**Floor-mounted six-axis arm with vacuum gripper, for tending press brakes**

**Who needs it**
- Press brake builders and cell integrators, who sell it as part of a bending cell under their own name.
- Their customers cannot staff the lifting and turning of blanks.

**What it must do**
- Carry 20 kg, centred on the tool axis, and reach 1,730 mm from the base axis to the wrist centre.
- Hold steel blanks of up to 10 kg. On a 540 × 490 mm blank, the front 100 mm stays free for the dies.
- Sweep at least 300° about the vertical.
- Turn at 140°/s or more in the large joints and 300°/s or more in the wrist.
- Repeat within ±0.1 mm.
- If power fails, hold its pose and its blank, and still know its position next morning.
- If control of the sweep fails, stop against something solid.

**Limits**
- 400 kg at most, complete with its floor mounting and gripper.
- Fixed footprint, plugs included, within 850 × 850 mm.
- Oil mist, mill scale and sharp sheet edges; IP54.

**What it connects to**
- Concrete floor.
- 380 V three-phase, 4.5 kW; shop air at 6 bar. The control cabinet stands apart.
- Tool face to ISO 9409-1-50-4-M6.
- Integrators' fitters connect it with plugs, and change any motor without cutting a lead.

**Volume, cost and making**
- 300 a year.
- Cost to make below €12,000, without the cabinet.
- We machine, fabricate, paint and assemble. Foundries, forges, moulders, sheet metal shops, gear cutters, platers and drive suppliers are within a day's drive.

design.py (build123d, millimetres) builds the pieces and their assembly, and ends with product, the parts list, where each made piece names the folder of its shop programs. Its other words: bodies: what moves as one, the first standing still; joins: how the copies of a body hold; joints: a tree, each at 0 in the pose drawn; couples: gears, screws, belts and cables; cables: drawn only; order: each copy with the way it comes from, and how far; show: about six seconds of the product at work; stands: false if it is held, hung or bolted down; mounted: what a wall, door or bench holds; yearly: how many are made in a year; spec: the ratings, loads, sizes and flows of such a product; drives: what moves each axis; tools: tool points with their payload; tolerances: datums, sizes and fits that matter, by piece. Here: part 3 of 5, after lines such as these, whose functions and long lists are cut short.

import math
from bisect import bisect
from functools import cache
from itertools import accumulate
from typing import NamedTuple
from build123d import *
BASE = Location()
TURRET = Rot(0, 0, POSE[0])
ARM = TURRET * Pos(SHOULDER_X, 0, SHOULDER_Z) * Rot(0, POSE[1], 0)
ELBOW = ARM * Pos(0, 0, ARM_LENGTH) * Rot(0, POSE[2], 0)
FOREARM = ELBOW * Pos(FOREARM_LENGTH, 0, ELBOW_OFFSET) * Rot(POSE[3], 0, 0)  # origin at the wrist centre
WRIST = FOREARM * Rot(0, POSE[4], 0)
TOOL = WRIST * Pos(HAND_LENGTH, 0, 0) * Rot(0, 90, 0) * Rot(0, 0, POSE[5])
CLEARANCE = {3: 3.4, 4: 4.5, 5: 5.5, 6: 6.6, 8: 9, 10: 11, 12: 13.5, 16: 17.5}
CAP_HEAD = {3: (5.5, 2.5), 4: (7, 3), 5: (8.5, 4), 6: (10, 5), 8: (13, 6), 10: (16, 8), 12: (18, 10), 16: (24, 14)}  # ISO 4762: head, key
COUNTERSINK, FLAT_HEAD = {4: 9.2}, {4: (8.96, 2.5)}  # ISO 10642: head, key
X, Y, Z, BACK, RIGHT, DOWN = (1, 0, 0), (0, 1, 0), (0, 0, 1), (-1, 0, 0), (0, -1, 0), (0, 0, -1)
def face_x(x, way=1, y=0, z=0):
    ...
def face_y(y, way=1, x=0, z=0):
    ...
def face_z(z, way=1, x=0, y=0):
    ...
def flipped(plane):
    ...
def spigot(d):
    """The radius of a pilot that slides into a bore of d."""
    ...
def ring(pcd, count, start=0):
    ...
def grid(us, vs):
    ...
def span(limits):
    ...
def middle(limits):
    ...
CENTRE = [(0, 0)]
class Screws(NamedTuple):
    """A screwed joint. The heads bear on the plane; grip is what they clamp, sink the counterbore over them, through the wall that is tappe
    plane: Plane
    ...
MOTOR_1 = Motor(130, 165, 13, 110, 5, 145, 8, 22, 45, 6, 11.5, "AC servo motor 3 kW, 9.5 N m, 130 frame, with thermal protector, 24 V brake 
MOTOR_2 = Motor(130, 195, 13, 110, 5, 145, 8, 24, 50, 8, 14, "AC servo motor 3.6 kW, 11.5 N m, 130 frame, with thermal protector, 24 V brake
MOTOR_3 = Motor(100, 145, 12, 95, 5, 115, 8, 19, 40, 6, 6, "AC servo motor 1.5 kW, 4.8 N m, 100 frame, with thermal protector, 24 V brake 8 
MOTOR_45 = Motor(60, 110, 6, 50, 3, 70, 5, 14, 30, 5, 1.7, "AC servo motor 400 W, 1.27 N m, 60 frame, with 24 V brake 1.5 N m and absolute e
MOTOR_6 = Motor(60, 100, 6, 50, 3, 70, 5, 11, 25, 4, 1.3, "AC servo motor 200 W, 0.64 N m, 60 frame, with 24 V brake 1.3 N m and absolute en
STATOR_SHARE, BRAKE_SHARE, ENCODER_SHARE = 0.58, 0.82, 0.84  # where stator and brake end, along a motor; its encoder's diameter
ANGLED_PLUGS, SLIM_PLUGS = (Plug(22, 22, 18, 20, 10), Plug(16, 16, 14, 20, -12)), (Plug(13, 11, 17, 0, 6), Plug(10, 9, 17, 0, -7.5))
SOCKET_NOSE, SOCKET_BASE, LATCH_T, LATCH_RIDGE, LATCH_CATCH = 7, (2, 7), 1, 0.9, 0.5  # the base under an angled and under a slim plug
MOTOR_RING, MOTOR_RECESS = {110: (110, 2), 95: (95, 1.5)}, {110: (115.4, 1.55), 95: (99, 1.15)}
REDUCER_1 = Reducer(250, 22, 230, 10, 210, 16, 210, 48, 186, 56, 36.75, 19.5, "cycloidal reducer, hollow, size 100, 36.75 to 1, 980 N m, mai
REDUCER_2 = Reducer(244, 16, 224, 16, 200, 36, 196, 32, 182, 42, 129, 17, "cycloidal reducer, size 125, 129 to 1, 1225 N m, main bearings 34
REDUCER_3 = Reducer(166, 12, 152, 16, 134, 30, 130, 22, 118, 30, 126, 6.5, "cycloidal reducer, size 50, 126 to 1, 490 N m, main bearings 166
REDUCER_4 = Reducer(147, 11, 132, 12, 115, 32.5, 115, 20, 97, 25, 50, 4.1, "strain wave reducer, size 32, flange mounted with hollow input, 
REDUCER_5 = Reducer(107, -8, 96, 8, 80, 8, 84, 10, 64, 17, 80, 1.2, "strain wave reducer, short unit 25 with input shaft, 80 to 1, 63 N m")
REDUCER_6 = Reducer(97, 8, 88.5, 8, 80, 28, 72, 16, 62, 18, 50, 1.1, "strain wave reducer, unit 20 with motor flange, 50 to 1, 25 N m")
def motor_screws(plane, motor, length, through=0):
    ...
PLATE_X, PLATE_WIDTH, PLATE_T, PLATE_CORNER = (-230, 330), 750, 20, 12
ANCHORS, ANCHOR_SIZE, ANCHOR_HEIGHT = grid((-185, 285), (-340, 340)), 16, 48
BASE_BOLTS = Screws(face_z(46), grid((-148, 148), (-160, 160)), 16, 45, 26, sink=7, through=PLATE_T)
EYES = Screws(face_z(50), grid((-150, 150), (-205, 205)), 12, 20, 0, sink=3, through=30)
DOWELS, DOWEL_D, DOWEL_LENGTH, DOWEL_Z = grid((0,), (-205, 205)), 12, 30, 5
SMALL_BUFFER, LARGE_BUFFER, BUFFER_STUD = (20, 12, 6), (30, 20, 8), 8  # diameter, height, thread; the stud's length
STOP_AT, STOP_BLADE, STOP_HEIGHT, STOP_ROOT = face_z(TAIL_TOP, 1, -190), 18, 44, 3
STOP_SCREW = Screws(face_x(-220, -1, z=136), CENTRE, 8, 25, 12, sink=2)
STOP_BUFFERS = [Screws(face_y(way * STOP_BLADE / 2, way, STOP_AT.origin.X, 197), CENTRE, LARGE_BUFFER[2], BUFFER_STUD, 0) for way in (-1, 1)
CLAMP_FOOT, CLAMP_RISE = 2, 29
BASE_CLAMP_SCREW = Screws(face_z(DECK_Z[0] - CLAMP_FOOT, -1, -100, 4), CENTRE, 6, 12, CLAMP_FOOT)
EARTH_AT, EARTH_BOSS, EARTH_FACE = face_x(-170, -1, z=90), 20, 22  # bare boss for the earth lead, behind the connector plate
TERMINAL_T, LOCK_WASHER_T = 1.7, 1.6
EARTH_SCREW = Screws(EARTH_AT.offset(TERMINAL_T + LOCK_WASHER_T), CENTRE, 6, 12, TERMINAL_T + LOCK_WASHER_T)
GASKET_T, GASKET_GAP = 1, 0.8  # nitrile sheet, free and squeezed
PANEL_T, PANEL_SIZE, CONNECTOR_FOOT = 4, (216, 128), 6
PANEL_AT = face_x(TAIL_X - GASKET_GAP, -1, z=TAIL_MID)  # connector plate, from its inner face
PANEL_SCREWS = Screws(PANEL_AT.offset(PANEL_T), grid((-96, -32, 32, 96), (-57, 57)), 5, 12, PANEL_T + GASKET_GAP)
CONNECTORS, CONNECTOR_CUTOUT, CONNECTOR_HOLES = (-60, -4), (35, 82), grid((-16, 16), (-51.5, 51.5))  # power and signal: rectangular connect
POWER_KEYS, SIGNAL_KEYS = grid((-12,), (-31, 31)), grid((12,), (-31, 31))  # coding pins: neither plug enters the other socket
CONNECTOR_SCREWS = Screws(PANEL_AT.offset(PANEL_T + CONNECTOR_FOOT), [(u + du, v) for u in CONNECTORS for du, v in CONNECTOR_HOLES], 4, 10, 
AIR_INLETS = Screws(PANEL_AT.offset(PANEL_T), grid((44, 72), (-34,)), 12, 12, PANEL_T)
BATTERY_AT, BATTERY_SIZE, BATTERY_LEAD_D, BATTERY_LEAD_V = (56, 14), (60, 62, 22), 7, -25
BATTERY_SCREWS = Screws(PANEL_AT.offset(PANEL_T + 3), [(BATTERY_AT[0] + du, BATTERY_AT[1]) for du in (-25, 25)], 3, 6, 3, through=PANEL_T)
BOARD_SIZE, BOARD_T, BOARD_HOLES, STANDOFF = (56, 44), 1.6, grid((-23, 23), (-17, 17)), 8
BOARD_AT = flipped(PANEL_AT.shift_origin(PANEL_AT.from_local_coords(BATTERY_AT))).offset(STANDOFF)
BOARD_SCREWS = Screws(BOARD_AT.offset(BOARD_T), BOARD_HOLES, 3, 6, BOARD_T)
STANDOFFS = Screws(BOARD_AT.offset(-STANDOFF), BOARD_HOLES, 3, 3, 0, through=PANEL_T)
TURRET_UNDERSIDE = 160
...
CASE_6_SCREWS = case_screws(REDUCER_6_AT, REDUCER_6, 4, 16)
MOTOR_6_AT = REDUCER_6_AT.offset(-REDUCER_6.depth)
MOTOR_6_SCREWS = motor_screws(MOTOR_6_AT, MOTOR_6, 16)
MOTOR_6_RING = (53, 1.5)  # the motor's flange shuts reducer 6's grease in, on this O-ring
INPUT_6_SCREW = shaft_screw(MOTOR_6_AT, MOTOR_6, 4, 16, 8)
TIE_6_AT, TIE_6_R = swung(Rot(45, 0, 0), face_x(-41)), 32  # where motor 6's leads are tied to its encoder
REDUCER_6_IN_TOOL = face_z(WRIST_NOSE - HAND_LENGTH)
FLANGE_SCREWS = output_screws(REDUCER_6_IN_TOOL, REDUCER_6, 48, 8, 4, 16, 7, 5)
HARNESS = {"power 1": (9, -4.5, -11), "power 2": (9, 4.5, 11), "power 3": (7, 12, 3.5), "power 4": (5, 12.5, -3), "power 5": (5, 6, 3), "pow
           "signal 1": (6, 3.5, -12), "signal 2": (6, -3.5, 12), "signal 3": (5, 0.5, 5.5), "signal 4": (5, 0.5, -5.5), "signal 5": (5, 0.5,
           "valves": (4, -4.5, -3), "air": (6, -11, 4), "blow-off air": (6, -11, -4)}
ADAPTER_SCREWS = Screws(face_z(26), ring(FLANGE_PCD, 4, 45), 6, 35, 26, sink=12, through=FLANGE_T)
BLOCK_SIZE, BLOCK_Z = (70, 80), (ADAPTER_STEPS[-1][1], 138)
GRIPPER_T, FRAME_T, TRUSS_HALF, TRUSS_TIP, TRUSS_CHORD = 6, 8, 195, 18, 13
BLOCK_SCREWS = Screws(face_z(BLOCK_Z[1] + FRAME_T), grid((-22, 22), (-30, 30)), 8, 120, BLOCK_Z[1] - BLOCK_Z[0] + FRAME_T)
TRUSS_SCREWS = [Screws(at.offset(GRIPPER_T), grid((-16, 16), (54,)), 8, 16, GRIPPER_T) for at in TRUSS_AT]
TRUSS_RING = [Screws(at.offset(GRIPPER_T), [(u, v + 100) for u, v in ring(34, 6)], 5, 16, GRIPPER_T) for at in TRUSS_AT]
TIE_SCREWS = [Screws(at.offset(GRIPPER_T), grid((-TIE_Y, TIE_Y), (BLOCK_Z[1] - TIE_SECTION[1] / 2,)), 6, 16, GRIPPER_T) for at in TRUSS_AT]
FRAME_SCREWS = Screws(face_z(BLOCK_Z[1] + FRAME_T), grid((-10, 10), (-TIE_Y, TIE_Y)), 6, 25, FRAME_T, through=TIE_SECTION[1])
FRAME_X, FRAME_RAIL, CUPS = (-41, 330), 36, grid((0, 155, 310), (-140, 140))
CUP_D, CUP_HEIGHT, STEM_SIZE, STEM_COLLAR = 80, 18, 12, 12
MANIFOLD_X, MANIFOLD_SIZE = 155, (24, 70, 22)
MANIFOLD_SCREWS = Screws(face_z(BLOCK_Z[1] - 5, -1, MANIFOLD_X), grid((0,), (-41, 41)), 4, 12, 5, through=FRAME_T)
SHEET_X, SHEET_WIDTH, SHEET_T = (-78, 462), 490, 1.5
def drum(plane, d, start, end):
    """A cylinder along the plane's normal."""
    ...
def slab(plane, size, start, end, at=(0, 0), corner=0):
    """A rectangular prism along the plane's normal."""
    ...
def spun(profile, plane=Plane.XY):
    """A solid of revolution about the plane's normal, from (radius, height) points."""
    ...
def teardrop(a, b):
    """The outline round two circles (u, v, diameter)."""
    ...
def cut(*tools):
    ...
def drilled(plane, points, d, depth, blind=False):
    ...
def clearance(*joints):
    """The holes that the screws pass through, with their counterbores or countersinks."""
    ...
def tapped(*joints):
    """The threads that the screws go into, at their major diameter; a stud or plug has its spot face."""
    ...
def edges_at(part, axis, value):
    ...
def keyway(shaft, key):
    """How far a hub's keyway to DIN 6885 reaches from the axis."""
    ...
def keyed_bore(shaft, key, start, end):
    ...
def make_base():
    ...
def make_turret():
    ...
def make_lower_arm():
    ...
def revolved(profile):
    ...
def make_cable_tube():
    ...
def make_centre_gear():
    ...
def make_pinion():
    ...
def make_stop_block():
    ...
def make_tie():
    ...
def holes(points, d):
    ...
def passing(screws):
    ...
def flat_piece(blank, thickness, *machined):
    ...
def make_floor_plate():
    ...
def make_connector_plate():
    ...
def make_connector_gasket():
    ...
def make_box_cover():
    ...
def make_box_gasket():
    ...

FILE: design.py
def truss_blank():
    top, foot, post = BLOCK_Z[0] + 4, BLOCK_Z[1], BLOCK_SIZE[1] / 2
    slope = (foot - TRUSS_TIP - top) / (TRUSS_HALF - post)
    upper, lower = top + TRUSS_CHORD * math.hypot(1, slope) + 2, foot - TRUSS_CHORD
    with BuildSketch() as blank:
        Polygon((-post, top), (post, top), (TRUSS_HALF, foot - TRUSS_TIP), (TRUSS_HALF, foot), (-TRUSS_HALF, foot), (-TRUSS_HALF, foot - TRUSS_TIP), align=None)
        for way in (-1, 1):
            Polygon(*[(way * post, upper), (way * (post + (lower - upper) / slope), lower), (way * post, lower)][::way], align=None, mode=Mode.SUBTRACT)
        fillet(blank.vertices(), 3)
        add([passing(s[0]) for s in (TRUSS_SCREWS, TRUSS_RING, TIE_SCREWS)], mode=Mode.SUBTRACT)
    return blank.sketch


def make_truss():
    return flat_piece(truss_blank(), GRIPPER_T)


def cup_frame_blank():
    half, rail = BLOCK_SIZE[0] / 2 + GRIPPER_T, CUPS[1][1]
    with BuildSketch() as blank:
        Rectangle(2 * half, 2 * TRUSS_HALF)
        with Locations((middle(FRAME_X), 0)):
            Rectangle(span(FRAME_X), 2 * rail + FRAME_RAIL)
        for x0, x1 in ((half, MANIFOLD_X - FRAME_RAIL / 2), (MANIFOLD_X + FRAME_RAIL / 2, FRAME_X[1] - FRAME_RAIL)):
            with Locations(((x0 + x1) / 2, 0)):
                Rectangle(x1 - x0, 2 * rail - FRAME_RAIL, mode=Mode.SUBTRACT)
        fillet(blank.vertices(), 8)
        add([passing(BLOCK_SCREWS), passing(FRAME_SCREWS), holes(CUPS, STEM_SIZE + 0.5)], mode=Mode.SUBTRACT)
    return blank.sketch


MANIFOLD_THREADS = MANIFOLD_SCREWS.seen_from(face_z(BLOCK_Z[1]))


def make_cup_frame():
    return flat_piece(cup_frame_blank(), FRAME_T, *tapped(MANIFOLD_THREADS))


def make_battery_board():
    with BuildSketch() as blank:
        Rectangle(*BOARD_SIZE)
        add(holes(BOARD_HOLES, 3.2), mode=Mode.SUBTRACT)
    return flat_piece(blank.sketch, BOARD_T)


# ================================================================ motor covers
HOOD_CORNER, HOOD_EDGE, HOOD_DRAFT = 26, 16, 3
HOOD_FLANGE = (span(COVER_1_X) + 2 * COVER_1_FLANGE, COVER_1_WIDTH + 2 * COVER_1_FLANGE)


def hood(inset):
    """The formed hood over motor 1; with inset, the tool that it is drawn over."""
    size = (span(COVER_1_X) - 2 * inset, COVER_1_WIDTH - 2 * inset)
    with BuildPart() as shape:
        with BuildSketch(), Locations((middle(COVER_1_X), 0)):
            RectangleRounded(*size, HOOD_CORNER - inset)
        extrude(amount=COVER_1_HEIGHT - inset, taper=HOOD_DRAFT)
        fillet(edges_at(shape.part, 2, COVER_1_HEIGHT - inset), HOOD_EDGE - inset)
    return shape.part


def make_motor_hood():
    with BuildPart() as cover:
        add([hood(0), slab(Plane.XY, HOOD_FLANGE, 0, COVER_1_T, (middle(COVER_1_X), 0), HOOD_CORNER + COVER_1_FLANGE)])
        cut(hood(COVER_1_T))
        cut(*clearance(COVER_1_SCREWS.seen_from(COVER_1_AT)))
    return cover.part


def hood_gasket_blank():
    with BuildSketch() as blank:
        with Locations((middle(COVER_1_X), 0)):
            RectangleRounded(*[size + 2 for size in HOOD_FLANGE], HOOD_CORNER + COVER_1_FLANGE + 1)
        with Locations((middle(DECK_OPENING_X), 0)):
            RectangleRounded(span(DECK_OPENING_X), DECK_OPENING_WIDTH, 10, mode=Mode.SUBTRACT)
        add(holes(COVER_1_SCREWS.points, SPACER_D), mode=Mode.SUBTRACT)
    return blank.sketch


def make_hood_gasket():
    return flat_piece(hood_gasket_blank(), FOAM_T)


CAN_CROWN, CAN_HEEL = 12, 3


def can(size, screws, step=None):
    """A spun cover, standing on its flange."""
    r, length, rim, t = size[0] / 2, size[1], size[2] / 2, SPUN_T
    top = step[0] / 2 if step else r
    # each bend from the crown to the flange: its corner outside and inside, and the radius there
    bends = [((top, length), (top - t, length - t), CAN_CROWN + t, CAN_CROWN), ((r, t), (r - t, 0), CAN_HEEL, CAN_HEEL + t)]
    if step:
        bends[1:1] = [((top, step[1]), (top - t, step[1] - t), CAN_HEEL, CAN_HEEL + t), ((r, step[1]), (r - t, step[1] - t), CAN_HEEL + t, CAN_HEEL)]
    with BuildPart() as cover:
        with BuildSketch(Plane.XZ) as half:
            Polygon((0, length), (0, length - t), *[bend[1] for bend in bends], (rim, 0), (rim, t), *[bend[0] for bend in bends[::-1]], align=None)
            for outside, inside, *radii in bends:
                for corner, radius in zip((outside, inside), radii):
                    fillet(half.vertices().sort_by_distance(corner)[0], radius)
        revolve(axis=Axis.Z)
        cut(*clearance(screws))
    return cover.part


def make_shoulder_motor_cover():
    return can(COVER_2, COVER_2_SCREWS.seen_from(COVER_2_AT), COVER_2_STEP)


def make_elbow_motor_cover():
    return can(COVER_3, COVER_3_SCREWS.seen_from(COVER_3_AT))


# ================================================================ bought parts
def hexagon(plane, across, start, end):
    with BuildPart() as prism:
        with BuildSketch(plane.offset(start)):
            RegularPolygon(across / 2, 6, major_radius=False)
        extrude(amount=end - start)
    return prism.part


def joined(solids, *tools):
    with BuildPart() as part:
        add(solids)
        if tools:
            cut(*tools)
    return part.part


@cache
def make_cap_screw(size, length):
    head, key = CAP_HEAD[size]
    return joined(spun([(0, -length), (size / 2 - 0.4, -length), (size / 2, 0.4 - length), (size / 2, 0), (head / 2, 0), (head / 2, 0.9 * size), (head / 2 - 0.1 * size, size), (0, size)]),
                  hexagon(Plane.XY, key, 0.45 * size, size + 1))


@cache
def make_flat_screw(size, length):
    head, key = FLAT_HEAD[size]
    return joined(spun([(0, -length), (size / 2 - 0.4, -length), (size / 2, 0.4 - length), (size / 2, (size - head) / 2), (head / 2, 0), (0, 0)]), hexagon(Plane.XY, key, -0.45 * size, 1))


@cache
def make_set_screw(size, length):
    return joined(drum(Plane.XY, size, -length, 0), hexagon(Plane.XY, size / 2, -0.45 * length, 1))


def make_dowel(d, length):
    return spun([(0, 0), (d / 2 - 0.5, 0), (d / 2, 0.6), (d / 2, length - 0.6), (d / 2 - 0.5, length), (0, length)])


def make_nut(size, across, height):
    return joined(hexagon(Plane.XY, across, 0, height), drum(Plane.XY, size, -1, height + 1))


def make_anchor():
    """A bonded anchor; only the end that stands out of the floor is drawn"""
    return make_dowel(ANCHOR_SIZE, ANCHOR_HEIGHT)


def make_washer(bore, outside, thickness):
    return spun([(bore / 2, 0), (outside / 2, 0), (outside / 2, thickness), (bore / 2, thickness)])


def make_ring_terminal():
    """Tube lug for 6 mm2 and M6: a palm 10 wide, 23 long in all."""
    barrel = face_x(0, 1, z=2.75)
    return joined([drum(Plane.XY, 10, 0, TERMINAL_T), slab(Plane.XY, (11, 5), 0, TERMINAL_T, (5.5, 0)), drum(barrel, 5.5, 10, 18)], drum(Plane.XY, 6.4, -1, 3), drum(barrel, 3.8, 11, 19))


def make_eye_bolt():
    """DIN 580 M12."""
    return joined([spun([(0, -EYES.length), (6, -EYES.length), (6, 0), (15, 0), (15, 5), (8, 10), (0, 10)]), Solid.make_torus(21, 6, face_x(0, 1, z=27))])


def make_buffer_stud(buffer):
    d, _, size = buffer
    return spun([(0, -BUFFER_STUD), (size / 2, -BUFFER_STUD), (size / 2, 0), (d / 2, 0), (d / 2, 2), (0, 2)])


def make_buffer_pad(buffer):
    d, height, _ = buffer
    return spun([(0, 2), (d / 2, 2), (d / 2 - 1.5, height), (0, height)])


def make_o_ring(bore, cord):
    return Solid.make_torus((bore + cord) / 2, cord / 2)


def ring_groove(plane, bore, cord):
    """The groove for a face seal."""
    mean = (bore + cord) / 2
    return spun([(mean - 0.66 * cord, -0.78 * cord), (mean + 0.66 * cord, -0.78 * cord), (mean + 0.66 * cord, 0.01), (mean - 0.66 * cord, 0.01)], plane)


def in_groove(plane, cord):
    return plane.offset(-0.28 * cord).location


CASE_RING = {REDUCER_1: (212, 2), REDUCER_2: (202, 2), REDUCER_3: (136, 2)}
CARRIER_RING = {REDUCER_1: (110, 2.5), REDUCER_2: (112, 2.5), REDUCER_3: (71, 2), REDUCER_6: (34, 1.5)}  # inside the screw rings, so that no hole passes them


def make_bearing_ring(size, inner):
    """The balls run in the inner ring's groove, which holds the two rings together; they are drawn as one ring with the outer"""
    bore, outside, width = size
    step = (outside - bore) / 2
    balls = lambda play: Solid.make_torus((bore + step) / 2, step / 4 + play, face_z(width / 2))
    a, b = (bore / 2, bore / 2 + 0.4 * step) if inner else (bore / 2 + 0.4 * step + 0.2, outside / 2)
    if inner:
        return joined(spun([(a, 0), (b, 0), (b, width), (a, width)]), balls(0.05))
    return joined([spun([(a, 0.3), (b - 0.4 * step, 0.3), (b - 0.4 * step, 0), (b, 0), (b, width), (b - 0.4 * step, width), (b - 0.4 * step, width - 0.3), (a, width - 0.3)]), balls(0)])


def make_lip_seal():
    bore, outside, width = TUBE_SEAL
    rim = (outside + 0.3) / 2  # its rubber coat is oversize for the seat
    return spun([(rim, 0), (rim, width), (bore / 2 + 1.5, width), (bore / 2 - 0.1, 3), (bore / 2 + 2, 1.5), (bore / 2 + 3, width - 2), (rim - 2, width - 2), (rim - 2, 0)])


def motor_section(motor, start, end):
    """The square frame, with its corners relieved for the screws."""
    reach = motor.pcd - CAP_HEAD[motor.screw][0] - 2
    return joined(slab(Plane.XY, (motor.frame, motor.frame), start, end) & slab(Plane.XY.rotated((0, 0, 45)), (reach, reach), start, end))


def plugs_of(motor):
    return ANGLED_PLUGS if motor.frame > 60 else SLIM_PLUGS


def motor_port(motor):
    """The plane that a motor's plugs land on: over a side of its brake, or across its rear end."""
    return Plane((motor.frame / 2 + SOCKET_BASE[0], 0, 13 - BRAKE_SHARE * motor.length) if motor.frame > 60 else (-10, 0, -motor.length), DOWN, X)


def plug_seat(plug):
    """A plug's place on such a plane; a slim one lies on the face that the plane stands on."""
    return Pos(0 if plug.tail else plug.depth / 2, plug.side)


def socket_nose(plug, play=0):
    return slab(Plane.XY, (plug.depth - 3 + 2 * play, plug.width - 2.2 + 2 * play), -play, SOCKET_NOSE + play, (-0.5, 0), 0.5)


def sockets(plane, plugs):
    """Each has a base, a nose that holds the contacts, and a ridge for the plug's latch."""
    made = []
    for plug in plugs:
        flank = plug.depth / 2 - 2 * LATCH_T
        with BuildPart() as socket:
            add([slab(Plane.XY, (plug.depth, plug.width), -SOCKET_BASE[not plug.tail], 0), socket_nose(plug)])
            with BuildSketch(Plane.XZ):
                Polygon((flank, 3), (flank + LATCH_RIDGE, 3), (flank + LATCH_RIDGE, 4.5), (flank, SOCKET_NOSE), align=None)
            extrude(amount=plug.width / 6, both=True)
        made.append(socket.part.moved(plane.location * plug_seat(plug)))
    return made


@cache
def make_plug(plug):
    """Its contacts are left off"""
    face, half = plug.depth / 2, plug.width / 6
    barb = face - 2 * LATCH_T + LATCH_RIDGE - LATCH_CATCH
    with BuildPart() as hood_body:
        add(slab(Plane.XY, (plug.depth, plug.width), 0, plug.height, corner=1.5))
        if plug.tail:
            add(slab(face_x(-face, -1, z=plug.height / 2), (plug.width - 4, plug.height - 2), 0, plug.tail, corner=4))
        cut(socket_nose(plug, 0.1), slab(Plane.XY, (4 * LATCH_T, 2 * half + 1), 0, plug.height - 2, (face, 0)))
        with BuildSketch(Plane.XZ):
            Polygon((face, 0.4), (face, plug.height - 2), (face - LATCH_T, plug.height - 2), (face - LATCH_T, 2.9), (barb, 2.9), (barb, 2), (face - LATCH_T, 0.4), align=None)
        extrude(amount=half, both=True)
    return hood_body.part


def make_coil_socket():
    """The twin socket that is moulded on the coil's leads and grips them."""
    height, width, length = COIL_SOCKET
    screws = COIL_SOCKET_SCREWS.seen_from(COIL_SOCKET_AT)
    return joined([slab(Plane.XY, (height, width), -length, 0, (height / 2, 0)), slab(screws.plane, (length, 2 * screws.points[1][1] + length), -COIL_SOCKET_EAR, 0, corner=3), *sockets(Plane.XY, SLIM_PLUGS)],
                  *clearance(screws))


def make_motor_stator(motor):
    rear, big = -STATOR_SHARE * motor.length, motor.frame > 60
    with BuildPart() as stator:
        add(slab(Plane.XY, (motor.frame, motor.frame), -motor.flange, 0) & drum(Plane.XY, motor.pcd + 1.8 * motor.screw + 4 * big, -motor.flange, 0))
        add([motor_section(motor, rear, -motor.flange), spun([(0, 0), (spigot(motor.pilot), 0), (spigot(motor.pilot), motor.spigot - 0.5), (motor.pilot / 2 - 0.5, motor.spigot), (0, motor.spigot)])])
        cut(drum(Plane.XY, motor.shaft + 1, rear, motor.spigot), drum(Plane.XY, 0.55 * motor.frame + 1, rear + 4, -motor.flange - 2))
        cut(*clearance(motor_screws(Plane.XY, motor, 0)))
    return stator.part


def make_motor_brake(motor):
    front, rear = -STATOR_SHARE * motor.length, -BRAKE_SHARE * motor.length
    return joined([motor_section(motor, rear, front), *(sockets(motor_port(motor), ANGLED_PLUGS) if motor.frame > 60 else [])], drum(Plane.XY, motor.shaft + 1, rear, front))


def make_motor_encoder(motor):
    front, r = -BRAKE_SHARE * motor.length, ENCODER_SHARE * motor.frame / 2
    case = spun([(0, -motor.length), (r - 3, -motor.length), (r, 3 - motor.length), (r, front), (r - 3, front), (r - 3, 4 - motor.length), (0, 4 - motor.length)])
    return joined([case, *([] if motor.frame > 60 else sockets(motor_port(motor), SLIM_PLUGS))])


def key_top(motor):
    return keyway(motor.shaft, motor.key) - 0.3


def make_motor_rotor(motor, screw=None):
    with BuildPart() as rotor:
        add([drum(Plane.XY, motor.shaft - 0.02, 10 - motor.length, motor.shaft_length), drum(Plane.XY, 0.55 * motor.frame, 5 - STATOR_SHARE * motor.length, -motor.flange - 3),
             drum(Plane.XY, 0.6 * motor.frame, 8 - motor.length, 10 - motor.length)])  # shaft, magnets, code disc
        add(slab(Plane.XY, (key_top(motor), motor.key - 0.02), motor.spigot + 4, motor.shaft_length - 2, (key_top(motor) / 2, 0)))
        if screw:
            cut(*tapped(screw))
    return rotor.part


def make_reducer_case(unit, screws, bore, *threaded):
    """The pin ring or rigid spline, with the outer races of the output bearing."""
    low, high = sorted((0, unit.flange))
    below, above, pocket = spigot(unit.below), spigot(unit.above), unit.output / 2 + 0.3
    floor = [(pocket, -unit.depth)] if unit in CASE_RING else [(pocket, 2), (bore / 2, 2), (bore / 2, -unit.depth)]
    skirt = [(below - 0.8, -unit.depth), (below, 0.8 - unit.depth), (below, low)] if unit.flange > 0 else []
    with BuildPart() as case:
        revolve(revolved([*floor, *skirt, (unit.od / 2, low), (unit.od / 2, high), (above, high), (above, unit.height - 0.8), (above - 0.8, unit.height), (pocket, unit.height)]), Axis.Z)
        cut(*clearance(screws), *tapped(*threaded))
        if unit in CASE_RING:
            cut(ring_groove(face_z(0, -1), *CASE_RING[unit]))
    return case.part


def make_reducer_output(unit, screws, bore, *recesses):
    """The carrier or output flange."""
    r, foot = spigot(unit.output), 1 - unit.depth if unit in CASE_RING else 2.3
    with BuildPart() as output:
        revolve(revolved([(bore / 2, foot), (r, foot), (r, unit.rise - 0.6), (r - 0.6, unit.rise), (bore / 2, unit.rise)]), Axis.Z)
        cut(*tapped(screws), *recesses)
        if unit in CARRIER_RING:
            cut(ring_groove(face_z(unit.rise), *CARRIER_RING[unit]))
    return output.part


SLEEVE_TOP = TURRET_UNDERSIDE - GEAR_AT.origin.Z


def make_sun_sleeve():
    """Reducer 1's hollow input gear, which carries the centre gear."""
    pilot = spigot(GEAR_PILOT[0])
    return joined(spun([(33, SLEEVE_TOP - 3), (pilot, SLEEVE_TOP - 3), (pilot, SLEEVE_TOP), (58, SLEEVE_TOP), (58, -6), (44.7, -6), (44.7, 40), (33, 40)]), *tapped(GEAR_SCREWS.seen_from(REDUCER_1_AT)))


def make_input_gear(motor, screw, d):
    """The keyed input gear or wave generator on a motor's shaft."""
    top = motor.shaft_length + screw.grip
    return joined(drum(Plane.XY, d, motor.spigot + 2, top), *keyed_bore(motor.shaft, motor.key, 0, motor.shaft_length), *clearance(screw))


def make_hollow_input():
    end, top = spigot(INPUT_4_D), REDUCER_4.rise - 2
    return joined(spun([(18, INPUT_4_END), (end, INPUT_4_END), (end, -20), (22, -20), (22, top), (18, top)]), *tapped(SHAFT_4_SCREWS.seen_from(REDUCER_4_AT)))


def make_input_shaft():
    m = MOTOR_45
    return joined([drum(Plane.XY, m.shaft - 0.02, -m.shaft_length, 0), drum(Plane.XY, 24, -7, 10), slab(Plane.XY, (key_top(m), m.key - 0.02), 2 - m.shaft_length, -9, (key_top(m) / 2, 0))])


def pitch_radius(pulley):
    return pulley[0] * BELT_PITCH / (2 * math.pi)


SMALL_PULLEY_SCREW = Screws(face_x(SMALL_PULLEY[1] / 2, 1, z=SMALL_PULLEY[2] / 2), CENTRE, 4, 4, 0, through=(SMALL_PULLEY[1] - MOTOR_45.shaft) / 2 + 0.3)
PULLEY_SLIT = 1.5
PULLEY_CLAMP = Screws(face_y(6, 1, 22, 6.5), CENTRE, 4, 16, 6 + PULLEY_SLIT / 2, sink=14, through=12)  # draws the large pulley's slit hub shut on its shaft: about 30 N m, against 6 at the motor's peak


def make_pulley(pulley, screws, *bore):
    teeth, hub, length = pulley
    r = pitch_radius(pulley) - BELT_LAND
    with BuildPart() as wheel:
        with BuildSketch(Plane.XY.offset(length + PULLEY_FLANGE)):
            Circle(r)
            with PolarLocations(r, teeth):
                Polygon((1, 2), (-2.2, 1.3), (-2.2, -1.3), (1, -2), align=None, mode=Mode.SUBTRACT)
        extrude(amount=PULLEY_FACE)
        add([drum(Plane.XY, hub, 0, length), *[drum(Plane.XY.offset(z), 2 * r + 5, 0, PULLEY_FLANGE) for z in (length, length + PULLEY_FLANGE + PULLEY_FACE)]])
        cut(*bore)
        cut(*tapped(screws))
    return wheel.part


def make_clamp_pulley():
    _, hub, length = LARGE_PULLEY
    return make_pulley(LARGE_PULLEY, PULLEY_CLAMP, drum(Plane.XY, SHAFT_4_END, -1, 30), make_washer(SHAFT_BEARING[0] + 4, hub + 2, 1), *clearance(PULLEY_CLAMP),
                       slab(Plane.XY, (hub, PULLEY_SLIT), -1, length - 1, (hub / 2, 0)), slab(Plane.XY, (hub, hub + 2), length - 1 - PULLEY_SLIT, length - 1, (hub / 2, 0)))


def belt_point(first, second, centres, s, h):
    """The point that lies s along the belt, clockwise from the top of the first pulley, and h outside its pitch line."""
    r1, r2 = pitch_radius(first), pitch_radius(second)
    a = math.asin((r1 - r2) / centres)
    run, wrap = centres * math.cos(a), r2 * (math.pi - 2 * a)
    if s < run:
        return (r1 + h) * math.sin(a) + s * math.cos(a), (r1 + h) * math.cos(a) - s * math.sin(a)
    if s < run + wrap:
        t = math.pi / 2 - a - (s - run) / r2
        return centres + (r2 + h) * math.cos(t), (r2 + h) * math.sin(t)
    if (s := s - run - wrap) < run:
        return centres + (r2 + h) * math.sin(a) - s * math.cos(a), -(r2 + h) * math.cos(a) - s * math.sin(a)
    t = a - math.pi / 2 - (s - run) / r1
    return (r1 + h) * math.cos(t), (r1 + h) * math.sin(t)


def make_belt(first, second, belt):
    teeth, centres = belt
    tooth = [(-u, h) for u, h in BELT_TOOTH] + list(BELT_TOOTH[::-1])
    inside = [belt_point(first, second, centres, (k + 0.5) * BELT_PITCH + u, -BELT_LAND + 0.1 - h) for k in range(teeth) for u, h in tooth]
    with BuildPart() as loop:
        with BuildSketch():
            add(teardrop((0, 0, 2 * (pitch_radius(first) + BELT_BACK)), (centres, 0, 2 * (pitch_radius(second) + BELT_BACK))))
            Polygon(*inside[::-1], align=None, mode=Mode.SUBTRACT)
        extrude(amount=BELT_WIDTH / 2, both=True)
    return loop.part


def pulley_turns(first, second, belt):
    """How far each pulley is turned so that the belt's teeth lie in its grooves."""
    teeth, centres = belt
    points = [belt_point(first, second, centres, (k + 0.5) * BELT_PITCH, 0) for k in range(teeth)]
    (x1, y1), (x2, y2) = min(points), max(points)
    return math.degrees(math.atan2(y1, x1)) % (360 / first[0]), math.degrees(math.atan2(y2, x2 - centres)) % (360 / second[0])


def coding_pins(keys):
    return [drum(face_z(0, 1, u, v), 4, 28, 44) for u, v in keys]


def make_connector_housing(keys):
    """Bulkhead housing size 16B with its insert."""
    screws = CONNECTOR_SCREWS._replace(plane=face_z(CONNECTOR_FOOT), points=CONNECTOR_HOLES)
    return joined([slab(Plane.XY, (43, 113), 0, CONNECTOR_FOOT, corner=4), slab(Plane.XY, (38, 76), 0, 28, corner=5), slab(Plane.XY, (30, 72), -PANEL_T - 12, 0, corner=3),
                   slab(Plane.XY, (32, 70), 28, 36, corner=3), *coding_pins(keys)], *clearance(screws))


def make_connector_lever():
    """The two locking levers, drawn as catches over the hood's ledges"""
    with BuildPart() as lever:
        with BuildSketch(Plane.YZ):
            Polygon((39.8, 22), (42, 22), (42, 46), (46, 49), (46, 52), (42, 52), (39.2, 46), (39.2, 44.1), (39.8, 44.1), align=None)
            mirror(about=Plane.YZ)
        extrude(amount=18, both=True)
        add(slab(Plane.XY, (48, 88), 20, 26, corner=2))
        cut(slab(Plane.XY, (38, 76), 10, 30, corner=5))
    return lever.part


def make_connector_hood(keys):
    """Its gland points to the rear, level, 85 above the floor."""
    gland = face_z(118, 1, 0, -12)
    with BuildPart() as hood_body:
        with BuildSketch(Plane.YZ):
            Polygon((-39, 28), (39, 28), (39, 84), (14, 118), (-39, 118), align=None)
        extrude(amount=21.5, both=True)
        fillet(hood_body.edges().filter_by(Axis.X).filter_by(lambda e: e.center().Z > 30), 12)
        add([drum(gland, 30, -2, 22), hexagon(gland, 34, -2, 8), slab(Plane.XY, (30, 79.4), 39, 44)])
        cut(slab(Plane.XY, (32, 70), 28, 36, corner=3), *coding_pins(keys))
    return hood_body.part


def make_air_inlet():
    return joined([hexagon(Plane.XY, 17, 0, 8), drum(Plane.XY, 12, -AIR_INLETS.length, 0), drum(Plane.XY, 14, 8, 22)], drum(Plane.XY, 8, 4, 23), drum(Plane.XY, 6, -AIR_INLETS.length - 1, 5))


def make_battery_box():
    length, width, height = BATTERY_SIZE
    spout = drum(face_z(0, 1, 0, BATTERY_LEAD_V), BATTERY_LEAD_D - 1, -PANEL_T - 1, 0)  # takes the lead through the plate
    return joined([slab(Plane.XY, (length, 16), 0, 3, corner=3), slab(Plane.XY, (length - 20, width), 0, height, corner=4), spout],
                  *clearance(BATTERY_SCREWS._replace(plane=face_z(3), points=grid((-25, 25), (0,)))))


def make_standoff():
    return joined([hexagon(Plane.XY, 5.5, 0, STANDOFF), drum(Plane.XY, 3, -STANDOFFS.length, 0)], drum(Plane.XY, 3, 2, STANDOFF + 1))


GROMMET_WALL = (DUCT_X + DUCT_ROOM[0] / 2, DUCT_X + DUCT_SIZE[0] / 2 - 3)


def make_grommet():
    """Split rubber grommet that slides into the notch of the cable box."""
    inner, outer = -span(GROMMET_WALL) / 2, span(GROMMET_WALL) / 2
    reach = GROMMET_Y - DUCT_MOUTH
    return joined([slab(Plane.XY, (NOTCH / 2 + reach, NOTCH), inner, outer + 3, ((NOTCH / 2 - reach) / 2, 0)), slab(Plane.XY, (NOTCH / 2 + reach + 5, NOTCH + 10), outer + 2.5, outer + 7, ((NOTCH / 2 + 5 - reach) / 2, 0), 4)],
                  drum(Plane.XY, SLEEVE_D + 0.5, -20, 20))


def make_wrist_connector():
    """Socket and plug, screwed together; the nut lies behind the bulkhead."""
    (inner, outer), r = WRIST_PLUG_ENDS, WRIST_PLUG_D / 2
    return spun([(0, inner), (4.5, inner), (r - 1, inner + 12), (r - 1, 3), (r, 3), (r, 15), (r - 1, 15), (r - 1, outer - 12), (4.5, outer), (0, outer)])


def make_wrist_grommet():
    squeezed = [size + 1.2 for size in CABLE_WINDOW]
    return joined([slab(Plane.XY, squeezed, -BULKHEAD_T, 0, corner=8.6), slab(Plane.XY, (CABLE_WINDOW[0] - 16, CABLE_WINDOW[1] + 5), 0, 2)],
                  *[drum(face_z(0, 1, *p), WRIST_PLUG_D - 2.4, -BULKHEAD_T - 1, 3) for p in WRIST_PLUGS])


def make_tube_bush():
    bore, collar, length = TUBE_1_BUSH
    return spun([(bore / 2 + 2, -2), (collar / 2, -2), (collar / 2, 0), (TUBE_1_BORE / 2 + 0.03, 0), (TUBE_1_BORE / 2 + 0.03, length), (bore / 2, length), (bore / 2, 0)])

def make_cable_clamp():
    """Split, rubber-lined clamp on a flange; it is drawn before it is closed on the harness"""
    (low, high), (x, y) = CABLE_CLAMP_Z, CABLE_CLAMP_SCREWS.points[1]
    return joined([drum(Plane.XY, BUNDLE_D + 14, low, high), slab(Plane.XY, (16, 2 * y + 14), low, low + CABLE_CLAMP_EAR, (x, 0), 7)], drum(Plane.XY, BUNDLE_D, low - 1, high + 1), *clearance(CABLE_CLAMP_SCREWS))


def clip_loop(d, screw):
    """The middle of a P-clip's loop, seen from its screw's head."""
    return Vector(0, d / 2 + CLIP_T + CAP_HEAD[screw.size][0] / 2 + 1, d / 2 + 0.5)


def make_clip(d, screw):
    _, reach, rise = clip_loop(d, screw)
    loop = face_x(0, 1, reach, rise)
    return joined([slab(Plane.XY, (CLIP_WIDTH, reach + 6), -CLIP_T, 0, (0, reach / 2 - 3), 2), drum(loop, d + 2 * CLIP_T, -CLIP_WIDTH / 2, CLIP_WIDTH / 2)],
                  drum(loop, d, -CLIP_WIDTH, CLIP_WIDTH), drum(Plane.XY, CLEARANCE[screw.size], -5, 5))


def make_motor_tie():
    """A cable tie round motor 6's encoder, on a saddle that holds the coil's leads side by side; its head is left off"""
    d = ENCODER_SHARE * MOTOR_6.frame
    with BuildPart() as band:
        with BuildSketch():
            add(teardrop((0, 0, d + 2), (TIE_6_R - 4.5, 0, 17)))
            Circle(d / 2, mode=Mode.SUBTRACT)
            with Locations((TIE_6_R, 0)):
                SlotCenterToCenter((len(COIL_LEADS) - 1) * COIL_LEAD_STEP, COIL_LEAD_STEP, rotation=90, mode=Mode.SUBTRACT)
        extrude(amount=2.4, both=True)
    return band.part


def make_lead_grommet():
    r = VALVE_LEAD_D / 2 + 0.1
    return joined(spun([(0, -8), (r, -8), (r, 0), (r + 0.9, 0), (r + 0.9, BRACKET_T), (r + 4, BRACKET_T), (r + 3, BRACKET_T + 3), (0, BRACKET_T + 3)]),
                  *[drum(face_z(0, 1, *p), HARNESS[name][0] + 0.1, -10, 10) for name, p in VALVE_LEADS.items()])


def make_harness_clamp():
    """The band is drawn before it is tightened on the harness"""
    axis = face_y(0, 1, 0, CLAMP_RISE - CLAMP_FOOT)
    return joined([slab(Plane.XY, (20, 20), -CLAMP_FOOT, 0, corner=3), slab(Plane.XY, (16, 2), -CLAMP_FOOT, 8, (0, 9)), drum(axis, SLEEVE_D + 5, 8, 24)], drum(axis, SLEEVE_D + 1, 0, 30), drum(Plane.XY, 6.6, -5, 5))


def make_sleeve_fitting():
    return joined(spun([(BUNDLE_D / 2, 0), (28, 0), (28, 4), (19.5, 4), (19.5, 16), (SLEEVE_D / 2 + 0.2, 16), (SLEEVE_D / 2 + 0.2, 4), (BUNDLE_D / 2, 4)]), *clearance(ENTRY_SCREWS.seen_from(ENTRY_AT)))


def make_valve_unit(index):
    _, length, width, height = VALVE_UNITS[index]
    ears = VALVE_SCREWS._replace(plane=face_z(VALVE_EAR), points=VALVE_EARS[index])
    with BuildPart() as unit:
        add([*[slab(Plane.XY, (22, 10), 0, VALVE_EAR, (u - math.copysign(6, u), v), 3) for u, v in ears.points], slab(Plane.XY, (length, width), 0, height * (0.55 if index == 2 else 1), corner=3)])
        if index == 2:  # the two coils
            add([slab(Plane.XY, (0.42 * length, width - 4), 0, height, (-0.26 * length, 0), 3), slab(Plane.XY, (0.36 * length, width - 6), 0, 0.8 * height, (0.28 * length, 0), 3)])
        add(drum(face_x(0, z=VALVE_PORT), 13, 0, length / 2 + 2))
        add(drum(face_y(0, -1, FILTER_PORT_X, VALVE_PORT), 16, 0, width / 2 + 2) if index == 0 else drum(face_x(0, -1, z=VALVE_PORT), 13, 0, length / 2 + 2))
        cut(*clearance(ears))
        if index < 2:  # the two ports of the vacuum link
            cut(drum(face_x(0, 1 - 2 * index, z=VALVE_PORT), 8.1, length / 2 + 2 - PUSH_IN, length))
        if index == 0:
            cut(drum(face_z(height), 10, -8, 1))
    return unit.part


def make_vacuum_switch():
    return joined([drum(Plane.XY, 10, -6, 2), slab(Plane.XY, (40, 30), 0, 28, corner=2)], slab(face_x(20, 1, z=14), (22, 20), -1, 1))


def make_switch_display():
    return slab(face_x(20, 1, z=14), (22, 20), -1, 1)


def make_cup_stem():
    return joined([hexagon(Plane.XY, 19, 0, STEM_COLLAR), drum(Plane.XY, STEM_SIZE, -FRAME_T - 12, 0), drum(Plane.XY, 9.5, -FRAME_T - 22, 0)], drum(Plane.XY, 6, -40, 20))


def make_cup():
    r, lip = CUP_D / 2, STEM_COLLAR + CUP_HEIGHT
    return spun([(3, STEM_COLLAR), (12, STEM_COLLAR), (13, STEM_COLLAR + 7), (r, lip - 1.5), (r, lip), (r - 3, lip), (11, lip - 6), (3, lip - 6)])


def make_manifold():
    length, width, height = MANIFOLD_SIZE
    return joined([slab(Plane.XY, (14, width + 22), 0, 5, corner=3), slab(Plane.XY, (length, width), 0, height, corner=2)], *clearance(MANIFOLD_SCREWS._replace(plane=face_z(5))))


def make_sheet():
    return slab(Plane.XY, (span(SHEET_X), SHEET_WIDTH), 0, SHEET_T, (middle(SHEET_X), 0))


# ================================================================ where things go
LINKS = {"base": BASE, "turret": TURRET, "lower arm": ARM, "elbow": ELBOW, "forearm": FOREARM, "wrist": WRIST, "tool": TOOL}
CARRIED_BY = {"centre gear": "turret", "rotor 1": "turret", "rotor 2": "turret", "rotor 3": "elbow", "rotor 4": "elbow", "roll shaft": "elbow", "rotor 5": "forearm", "bend shaft": "forearm", "rotor 6": "wrist"}
FRAMES = {**LINKS, **{name: LINKS[link] for name, link in CARRIED_BY.items()}}

# Each screwed joint: the body that it lies on, and its holes. Screws are class 12.9.
# In and on aluminium they are tightened as class 8.8 only: M4 2.5 N m, M5 5 N m, M6 9 N m, M8 22 N m. The three aluminium links are cast and heat treated to T6.
# The base bolts go into mild steel, and are tightened as class 8.8 too: 200 N m.
# Medium thread lock goes on every screw and set screw of a gear, pulley, shaft or tube, and on those of the gripper.
# Thread sealant goes on the grease plugs, and on the screws of motors 2 and 3, whose holes open into the grease.
# Liquid gasket goes under the base's foot, the stop block, the four cast covers, the two spun covers and the sleeve fitting.
SCREWS = {
    "Base bolt": ("base", BASE_BOLTS), "Stop block screw": ("base", STOP_SCREW), "Connector plate screw": ("base", PANEL_SCREWS), "Connector screw": ("base", CONNECTOR_SCREWS),
    "Battery box screw": ("base", BATTERY_SCREWS), "Board screw": ("base", BOARD_SCREWS), "Carrier 1 screw": ("base", CARRIER_1_SCREWS), "Cable tube screw": ("base", TUBE_1_SCREWS),
    "Base clamp screw": ("base", BASE_CLAMP_SCREW), "Cable clamp screw": ("turret", CABLE_CLAMP_SCREWS), "Tube clip screw": ("forearm", TUBE_CLIP_SCREW), "Lead clip screw": ("forearm", LEAD_CLIP_SCREW),
    "Earth screw": ("base", EARTH_SCREW), "Reducer 1 screw": ("turret", CASE_1_SCREWS), "Centre gear screw": ("centre gear", GEAR_SCREWS), "Motor 1 screw": ("turret", MOTOR_1_SCREWS), "Hood screw": ("turret", COVER_1_SCREWS),
    "Box cover screw": ("turret", DUCT_SCREWS), "Reducer 2 screw": ("turret", CASE_2_SCREWS), "Motor 2 screw": ("turret", MOTOR_2_SCREWS), "Input gear 2 screw": ("rotor 2", INPUT_2_SCREW),
    "Shoulder cover screw": ("turret", COVER_2_SCREWS), "Carrier 2 screw": ("lower arm", CARRIER_2_SCREWS), "Carrier 3 screw": ("lower arm", CARRIER_3_SCREWS),
    "Harness clamp screw": ("lower arm", *CLAMP_SCREWS), "Reducer 3 screw": ("elbow", CASE_3_SCREWS), "Motor 3 screw": ("elbow", MOTOR_3_SCREWS), "Input gear 3 screw": ("rotor 3", INPUT_3_SCREW),
    "Elbow motor cover screw": ("elbow", COVER_3_SCREWS), "Reducer 4 screw": ("elbow", CASE_4_SCREWS), "Drive shaft screw": ("roll shaft", SHAFT_4_SCREWS), "Motor 4 screw": ("elbow", MOTOR_4_SCREWS),
    "Roll plate screw": ("elbow", PLATE_4_SCREWS), "Elbow cover screw": ("elbow", REAR_COVER_SCREWS), "Sleeve fitting screw": ("elbow", ENTRY_SCREWS), "Valve bracket screw, thread lock": ("elbow", BRACKET_SCREWS),
    "Valve screw": ("elbow", VALVE_SCREWS), "Forearm hub screw": ("forearm", HUB_4_SCREWS), "Forearm screw": ("forearm", ROOT_SCREWS), "Reducer 5 screw": ("forearm", CASE_5_SCREWS),
    "Motor 5 screw": ("forearm", MOTOR_5_SCREWS), "Bend plate screw": ("forearm", PLATE_5_SCREWS), "Bearing cap screw": ("forearm", CAP_SCREWS), "Coil socket screw": ("forearm", COIL_SOCKET_SCREWS),
    "Belt cover screw": ("forearm", BELT_COVER_SCREWS),
    "Cable cover screw": ("forearm", CABLE_COVER_SCREWS), "Wrist housing screw": ("wrist", OUTPUT_5_SCREWS), "Reducer 6 screw": ("wrist", CASE_6_SCREWS), "Motor 6 screw": ("wrist", MOTOR_6_SCREWS),
    "Wave generator screw": ("rotor 6", INPUT_6_SCREW), "Wrist cap screw": ("wrist", WRIST_CAP_SCREWS), "Tool flange screw": ("tool", FLANGE_SCREWS), "Adapter screw": ("tool", ADAPTER_SCREWS),
    "Gripper block screw": ("tool", BLOCK_SCREWS), "Truss screw, thread lock": ("tool", *TRUSS_SCREWS), "Truss ring screw": ("tool", *TRUSS_RING), "Tie screw": ("tool", *TIE_SCREWS),
    "Cup frame screw": ("tool", FRAME_SCREWS), "Manifold screw": ("tool", MANIFOLD_SCREWS),
}


def places(frame, *joints):
    return [frame * s.plane.location * Pos(*p) for s in joints for p in s.points]


def screws(name):
    on, *joints = SCREWS[name]
    s = joints[0]
    if s.flush:
        return [place * Pos(0, 0, (FLAT_HEAD[s.size][0] - COUNTERSINK[s.size]) / 2) * make_flat_screw(s.size, s.length) for place in places(FRAMES[on], *joints)]
    return [place * make_cap_screw(s.size, s.length) for place in places(FRAMES[on], *joints)]


def turned(frame, plane, angle=0):
    return frame * plane.location * Rot(0, 0, angle)


SHAFT_PULLEY_TURN, MOTOR_4_TURN = pulley_turns(LARGE_PULLEY, SMALL_PULLEY, BELT_4)
MOTOR_5_TURN, INPUT_5_TURN = pulley_turns(SMALL_PULLEY, SMALL_PULLEY, BELT_5)
PULLEY_GAP_4, PULLEY_GAP_5 = LARGE_PULLEY[2] - SMALL_PULLEY[2], 8.5  # from the motor's flange to its pulley
TO_BELT = SMALL_PULLEY[2] + PULLEY_FLANGE + PULLEY_FACE / 2
STATORS = {1: turned(TURRET, MOTOR_1_AT), 2: turned(TURRET, MOTOR_2_AT, -90), 3: turned(ELBOW, MOTOR_3_AT, 90), 4: turned(ELBOW, MOTOR_4_AT, -90), 5: turned(FOREARM, MOTOR_5_AT, 180), 6: turned(WRIST, MOTOR_6_AT, 90)}
ROTORS = {**STATORS, 1: turned(TURRET, MOTOR_1_AT, -PINION_TURN), 4: turned(ELBOW, MOTOR_4_AT, MOTOR_4_TURN + 90), 5: turned(FOREARM, MOTOR_5_AT, MOTOR_5_TURN + 90)}
MOTORS = {1: MOTOR_1, 2: MOTOR_2, 3: MOTOR_3, 4: MOTOR_45, 5: MOTOR_45, 6: MOTOR_6}
REDUCERS = {1: REDUCER_1, 2: REDUCER_2, 3: REDUCER_3, 4: REDUCER_4, 5: REDUCER_5, 6: REDUCER_6}
# where each pair of plugs goes on: its link, its place, its plugs and the piece with the sockets
PORTS = {k: (CARRIED_BY[f"rotor {k}"], STATORS[k] * motor_port(m).location, plugs_of(m), f"Motor {k} {'brake' if m.frame > 60 else 'encoder'}-1") for k, m in MOTORS.items()}
PORTS["coil"] = ("forearm", turned(FOREARM, COIL_SOCKET_AT), SLIM_PLUGS, "Coil socket-1")
PLUGS = dict(zip(("Motor power plug", "Encoder plug", "Slim power plug", "Slim encoder plug"), ANGLED_PLUGS + SLIM_PLUGS))
PLUGGED = {name: [k for k, port in PORTS.items() if plug in port[2]] for name, plug in PLUGS.items()}
BEND_SHAFT_AT = turned(FOREARM, flipped(REDUCER_5_AT), INPUT_5_TURN + 90)
PULLEYS = {"Motor 4 pulley": ROTORS[4] * Pos(0, 0, PULLEY_GAP_4), "Motor 5 pulley": ROTORS[5] * Pos(0, 0, PULLEY_GAP_5), "Reducer 5 pulley": BEND_SHAFT_AT * Pos(0, 0, PULLEY_GAP_5),
           "Drive shaft pulley": turned(ELBOW, SHAFT_BEARING_SEAT.plane, SHAFT_PULLEY_TURN + 90)}
ON_KEY = Pos(key_top(MOTOR_45) + 4, 0, SMALL_PULLEY[2] / 2) * Rot(0, 90, 0)
SMALL_BUFFERS = places(TURRET, BUFFER_2) + places(ELBOW, BUFFER_3) + places(ARM, REAR_BUFFER_3)
LARGE_BUFFERS = places(BASE, *STOP_BUFFERS) + places(TURRET, REAR_BUFFER_2)
IN_WINDOWS = [turned(ELBOW, at) for at in (POWER_WINDOW, SIGNAL_WINDOW)]
ON_VALVE_BRACKET = [ELBOW * Pos(*at, VALVE_PAD_Z + BRACKET_T) for at, *_ in VALVE_UNITS]
SWITCH_AT = ON_VALVE_BRACKET[0] * Pos(0, 0, VALVE_UNITS[0][3]) * Rot(0, 0, -20)
ON_PANEL = PANEL_AT.offset(PANEL_T).location
UNDER_FRAME = TOOL * Pos(0, 0, BLOCK_Z[1] + FRAME_T)

# the holes of the bought units, each in the unit's own coordinates
CASE_HOLES = {1: CASE_1_SCREWS.seen_from(REDUCER_1_AT), 2: CASE_2_SCREWS.seen_from(REDUCER_2_AT), 3: CASE_3_SCREWS.seen_from(REDUCER_3_AT), 4: CASE_4_SCREWS.seen_from(REDUCER_4_AT),
              5: CASE_5_SCREWS.seen_from(REDUCER_5_AT), 6: CASE_6_SCREWS.seen_from(REDUCER_6_AT)}
OUTPUT_HOLES = {1: CARRIER_1_SCREWS.seen_from(REDUCER_1_AT), 2: CARRIER_2_SCREWS.seen_from(REDUCER_2_IN_ARM), 3: CARRIER_3_SCREWS.seen_from(REDUCER_3_IN_ARM),
                4: HUB_4_SCREWS.seen_from(REDUCER_4_IN_FOREARM), 5: OUTPUT_5_SCREWS.seen_from(REDUCER_5_AT), 6: FLANGE_SCREWS.seen_from(REDUCER_6_IN_TOOL)}
SHAFT_HOLES = {2: INPUT_2_SCREW.seen_from(MOTOR_2_AT), 3: INPUT_3_SCREW.seen_from(MOTOR_3_AT), 6: INPUT_6_SCREW.seen_from(MOTOR_6_AT)}
MOTOR_6_HOLES = MOTOR_6_SCREWS.seen_from(REDUCER_6_AT)


def plugs(name):
    return [PORTS[k][1] * plug_seat(PLUGS[name]) * make_plug(PLUGS[name]) for k in PLUGGED[name]]


def make_wrist_reducer_case():
    return joined(make_reducer_case(REDUCER_6, CASE_HOLES[6], 31, MOTOR_6_HOLES), drum(face_z(-REDUCER_6.depth), MOTOR_6.pilot, -1, MOTOR_6.spigot + 0.5),
                  ring_groove(face_z(-REDUCER_6.depth, -1), *MOTOR_6_RING))


def crank_pockets(unit):
    """The carrier's openings for its three crankshafts; grease reaches the gears through them."""
    return drilled(face_z(unit.rise), ring(0.45 * unit.output, 3, 90), 0.13 * unit.output, 8)


if __name__ == "__main__":
    stator = {k: make_motor_stator(m) for k, m in MOTORS.items()}
    brake = {k: make_motor_brake(m) for k, m in MOTORS.items()}
    encoder = {k: make_motor_encoder(m) for k, m in MOTORS.items()}
    rotor = {k: make_motor_rotor(m, SHAFT_HOLES.get(k)) for k, m in MOTORS.items()}
    small_pulley = make_pulley(SMALL_PULLEY, SMALL_PULLEY_SCREW, *keyed_bore(MOTOR_45.shaft, MOTOR_45.key, -1, 30))
    truss, tie = make_truss(), make_tie()
    assembly = Compound(children=[
        BASE * make_floor_plate(),  # Floor plate-1
        *[Pos(*p) * make_anchor() for p in ANCHORS],  # Floor anchor
        *[Pos(*p, PLATE_T) * make_washer(17, 30, 3) for p in ANCHORS],  # Anchor washer
        *[Pos(*p, PLATE_T + 3) * make_nut(ANCHOR_SIZE, 24, 14.8) for p in ANCHORS],  # Anchor nut
        *[Pos(*p, DOWEL_Z) * make_dowel(DOWEL_D, DOWEL_LENGTH) for p in DOWELS],  # Base dowel
        BASE * make_base(),  # Base-1
        *screws("Base bolt"),  # Base bolt
        *[place * Rot(0, 0, -35) * make_eye_bolt() for place in places(BASE, EYES)],  # Lifting eye
        STOP_AT.location * make_stop_block(),  # Stop block-1
        *screws("Stop block screw"),  # Stop block screw
        *[place * make_buffer_stud(SMALL_BUFFER) for place in SMALL_BUFFERS],  # Buffer stud
        *[place * make_buffer_pad(SMALL_BUFFER) for place in SMALL_BUFFERS],  # Buffer
        *[place * make_buffer_stud(LARGE_BUFFER) for place in LARGE_BUFFERS],  # Large buffer stud
        *[place * make_buffer_pad(LARGE_BUFFER) for place in LARGE_BUFFERS],  # Large buffer
        DRAIN_1.plane.location * make_set_screw(DRAIN_1.size, DRAIN_1.length),  # Drain plug-1
        turned(BASE, EARTH_AT, 180) * make_ring_terminal(),  # Earth terminal-1
        EARTH_AT.offset(TERMINAL_T).location * make_washer(6.1, 11.8, LOCK_WASHER_T),  # Earth washer-1
        *screws("Earth screw"),  # Earth screw
        PANEL_AT.offset(-GASKET_GAP).location * make_connector_gasket(),  # Connector gasket-1
        PANEL_AT.location * make_connector_plate(),  # Connector plate-1
        *screws("Connector plate screw"),  # Connector plate screw
        ON_PANEL * Pos(CONNECTORS[0], 0) * make_connector_housing(POWER_KEYS),  # Power socket-1
        ON_PANEL * Pos(CONNECTORS[0], 0) * make_connector_lever(),  # Power socket lever-1
        ON_PANEL * Pos(CONNECTORS[0], 0) * make_connector_hood(POWER_KEYS),  # Power plug-1
        ON_PANEL * Pos(CONNECTORS[1], 0) * make_connector_housing(SIGNAL_KEYS),  # Signal socket-1
        ON_PANEL * Pos(CONNECTORS[1], 0) * make_connector_lever(),  # Signal socket lever-1
        ON_PANEL * Pos(CONNECTORS[1], 0) * make_connector_hood(SIGNAL_KEYS),  # Signal plug-1
        *screws("Connector screw"),  # Connector screw
        *[place * make_air_inlet() for place in places(BASE, AIR_INLETS)],  # Air inlet
        *[place * Pos(0, 0, -PANEL_T - 6) * make_nut(AIR_INLETS.size, 18, 6) for place in places(BASE, AIR_INLETS)],  # Air inlet nut
        ON_PANEL * Pos(*BATTERY_AT) * make_battery_box(),  # Battery box-1
        *screws("Battery box screw"),  # Battery box screw
        *[place * make_standoff() for place in places(BASE, STANDOFFS)],  # Board standoff
        BOARD_AT.location * make_battery_board(),  # Battery board-1
        *screws("Board screw"),  # Board screw

        # axis 1
        turned(BASE, REDUCER_1_AT) * make_reducer_output(REDUCER_1, OUTPUT_HOLES[1], 90, drum(Plane.XY, 117, -20, -5.5)),  # Reducer 1 carrier-1
        in_groove(REDUCER_1_AT.offset(REDUCER_1.rise), CARRIER_RING[REDUCER_1][1]) * make_o_ring(*CARRIER_RING[REDUCER_1]),  # Carrier 1 O-ring-1
        *screws("Carrier 1 screw"),  # Carrier 1 screw
        TUBE_1_AT.location * make_cable_tube(),  # Cable tube-1
        TUBE_1_AT.offset(TUBE_1_GROOVE[2]).location * make_o_ring(*TUBE_1_RING),  # Tube O-ring-1
        *screws("Cable tube screw"),  # Cable tube screw
        TUBE_1_AT.offset(-TUBE_1_FLANGE[1]).location * make_tube_bush(),  # Tube bush-1
        *screws("Base clamp screw"),  # Base clamp screw
        *[TURRET * Pos(*p, DECK_FLOOR) * make_washer(5.3, 10, CABLE_CLAMP_Z[0] - DECK_FLOOR) for p in CABLE_CLAMP_SCREWS.points],  # Cable clamp spacer
        TURRET * make_cable_clamp(),  # Cable clamp-1
        *screws("Cable clamp screw"),  # Cable clamp screw
        turned(TURRET, REDUCER_1_AT) * make_reducer_case(REDUCER_1, CASE_HOLES[1], 0),  # Reducer 1 case-1
        TURRET * in_groove(flipped(REDUCER_1_AT), CASE_RING[REDUCER_1][1]) * make_o_ring(*CASE_RING[REDUCER_1]),  # Case 1 O-ring-1
        *screws("Reducer 1 screw"),  # Reducer 1 screw
        turned(TURRET, REDUCER_1_AT) * make_sun_sleeve(),  # Reducer 1 input gear-1
        turned(TURRET, GEAR_AT) * make_centre_gear(),  # Centre gear-1
        *screws("Centre gear screw"),  # Centre gear screw
        TURRET * Pos(0, 0, GEAR_BEARING_Z) * make_bearing_ring(GEAR_BEARING, True),  # Gear bearing inner ring-1
        TURRET * Pos(0, 0, GEAR_BEARING_Z) * make_bearing_ring(GEAR_BEARING, False),  # Gear bearing outer ring-1
        TURRET * Pos(0, 0, GEAR_BEARING_Z + GEAR_BEARING[2] + 1) * make_lip_seal(),  # Tube seal-1
        TURRET * make_turret(),  # Turret-1
        *[place * make_set_screw(GREASE_1.size, GREASE_1.length) for place in places(TURRET, GREASE_1)],  # Grease port screw
        STATORS[1] * stator[1],  # Motor 1 stator-1
        STATORS[1] * brake[1],  # Motor 1 brake-1
        STATORS[1] * encoder[1],  # Motor 1 encoder-1
        ROTORS[1] * rotor[1],  # Motor 1 rotor-1
        STATORS[1] * in_groove(face_z(0, -1), MOTOR_RING[MOTOR_1.pilot][1]) * make_o_ring(*MOTOR_RING[MOTOR_1.pilot]),  # Motor 1 O-ring-1
        *screws("Motor 1 screw"),  # Motor 1 screw
        turned(TURRET, PINION_AT) * make_pinion(),  # Pinion-1
        turned(TURRET, PINION_AT) * face_x(key_top(MOTOR_1) + 6, 1, z=PINION_SCREW_Z).location * make_set_screw(5, 6),  # Pinion set screw-1
        TURRET * Pos(0, 0, DECK_TOP) * make_hood_gasket(),  # Hood gasket-1
        *[TURRET * Pos(*p, DECK_TOP) * make_washer(5.3, SPACER_D, SPACER_T) for p in COVER_1_SCREWS.points],  # Hood spacer
        turned(TURRET, COVER_1_AT) * make_motor_hood(),  # Motor hood-1
        *screws("Hood screw"),  # Hood screw
        turned(TURRET, face_x(middle(GROMMET_WALL), 1, GROMMET_Y, DUCT_Z)) * make_grommet(),  # Harness grommet-1
        turned(TURRET, DUCT_SCREWS.plane.offset(-DUCT_SCREWS.grip)) * make_box_gasket(),  # Box gasket-1
        turned(TURRET, DUCT_SCREWS.plane.offset(-DUCT_COVER_T)) * make_box_cover(),  # Box cover-1
        *screws("Box cover screw"),  # Box cover screw
        # axis 2
        turned(TURRET, REDUCER_2_AT) * make_reducer_case(REDUCER_2, CASE_HOLES[2], 0),  # Reducer 2 case-1
        TURRET * in_groove(flipped(REDUCER_2_AT), CASE_RING[REDUCER_2][1]) * make_o_ring(*CASE_RING[REDUCER_2]),  # Case 2 O-ring-1
        *screws("Reducer 2 screw"),  # Reducer 2 screw
        turned(ARM, REDUCER_2_IN_ARM) * make_reducer_output(REDUCER_2, OUTPUT_HOLES[2], 43, *crank_pockets(REDUCER_2)),  # Reducer 2 carrier-1
        ARM * in_groove(REDUCER_2_IN_ARM.offset(REDUCER_2.rise), CARRIER_RING[REDUCER_2][1]) * make_o_ring(*CARRIER_RING[REDUCER_2]),  # Carrier 2 O-ring-1
        ROTORS[2] * make_input_gear(MOTOR_2, SHAFT_HOLES[2], 42),  # Reducer 2 input gear-1
        *screws("Input gear 2 screw"),  # Input gear 2 screw
        STATORS[2] * stator[2],  # Motor 2 stator-1
        STATORS[2] * brake[2],  # Motor 2 brake-1
        STATORS[2] * encoder[2],  # Motor 2 encoder-1
        ROTORS[2] * rotor[2],  # Motor 2 rotor-1
        STATORS[2] * in_groove(face_z(0, -1), MOTOR_RING[MOTOR_2.pilot][1]) * make_o_ring(*MOTOR_RING[MOTOR_2.pilot]),  # Motor 2 O-ring-1
        *screws("Motor 2 screw"),  # Motor 2 screw
        turned(TURRET, COVER_2_AT) * make_shoulder_motor_cover(),  # Shoulder motor cover-1
        *screws("Shoulder cover screw"),  # Shoulder cover screw
        ARM * make_lower_arm(),  # Lower arm-1
        *screws("Carrier 2 screw"),  # Carrier 2 screw
        *[place * make_set_screw(GREASE_2.size, GREASE_2.length) for place in places(ARM, GREASE_2, GREASE_3) + places(TURRET, OUTLET_2) + places(ELBOW, OUTLET_3)],  # Grease plug
        *[place * make_harness_clamp() for place in places(ARM, *CLAMP_SCREWS) + places(BASE, BASE_CLAMP_SCREW)],  # Harness clamp
        *screws("Harness clamp screw"),  # Harness clamp screw
        # axis 3
        turned(ARM, REDUCER_3_IN_ARM) * make_reducer_output(REDUCER_3, OUTPUT_HOLES[3], 33, *crank_pockets(REDUCER_3)),  # Reducer 3 carrier-1
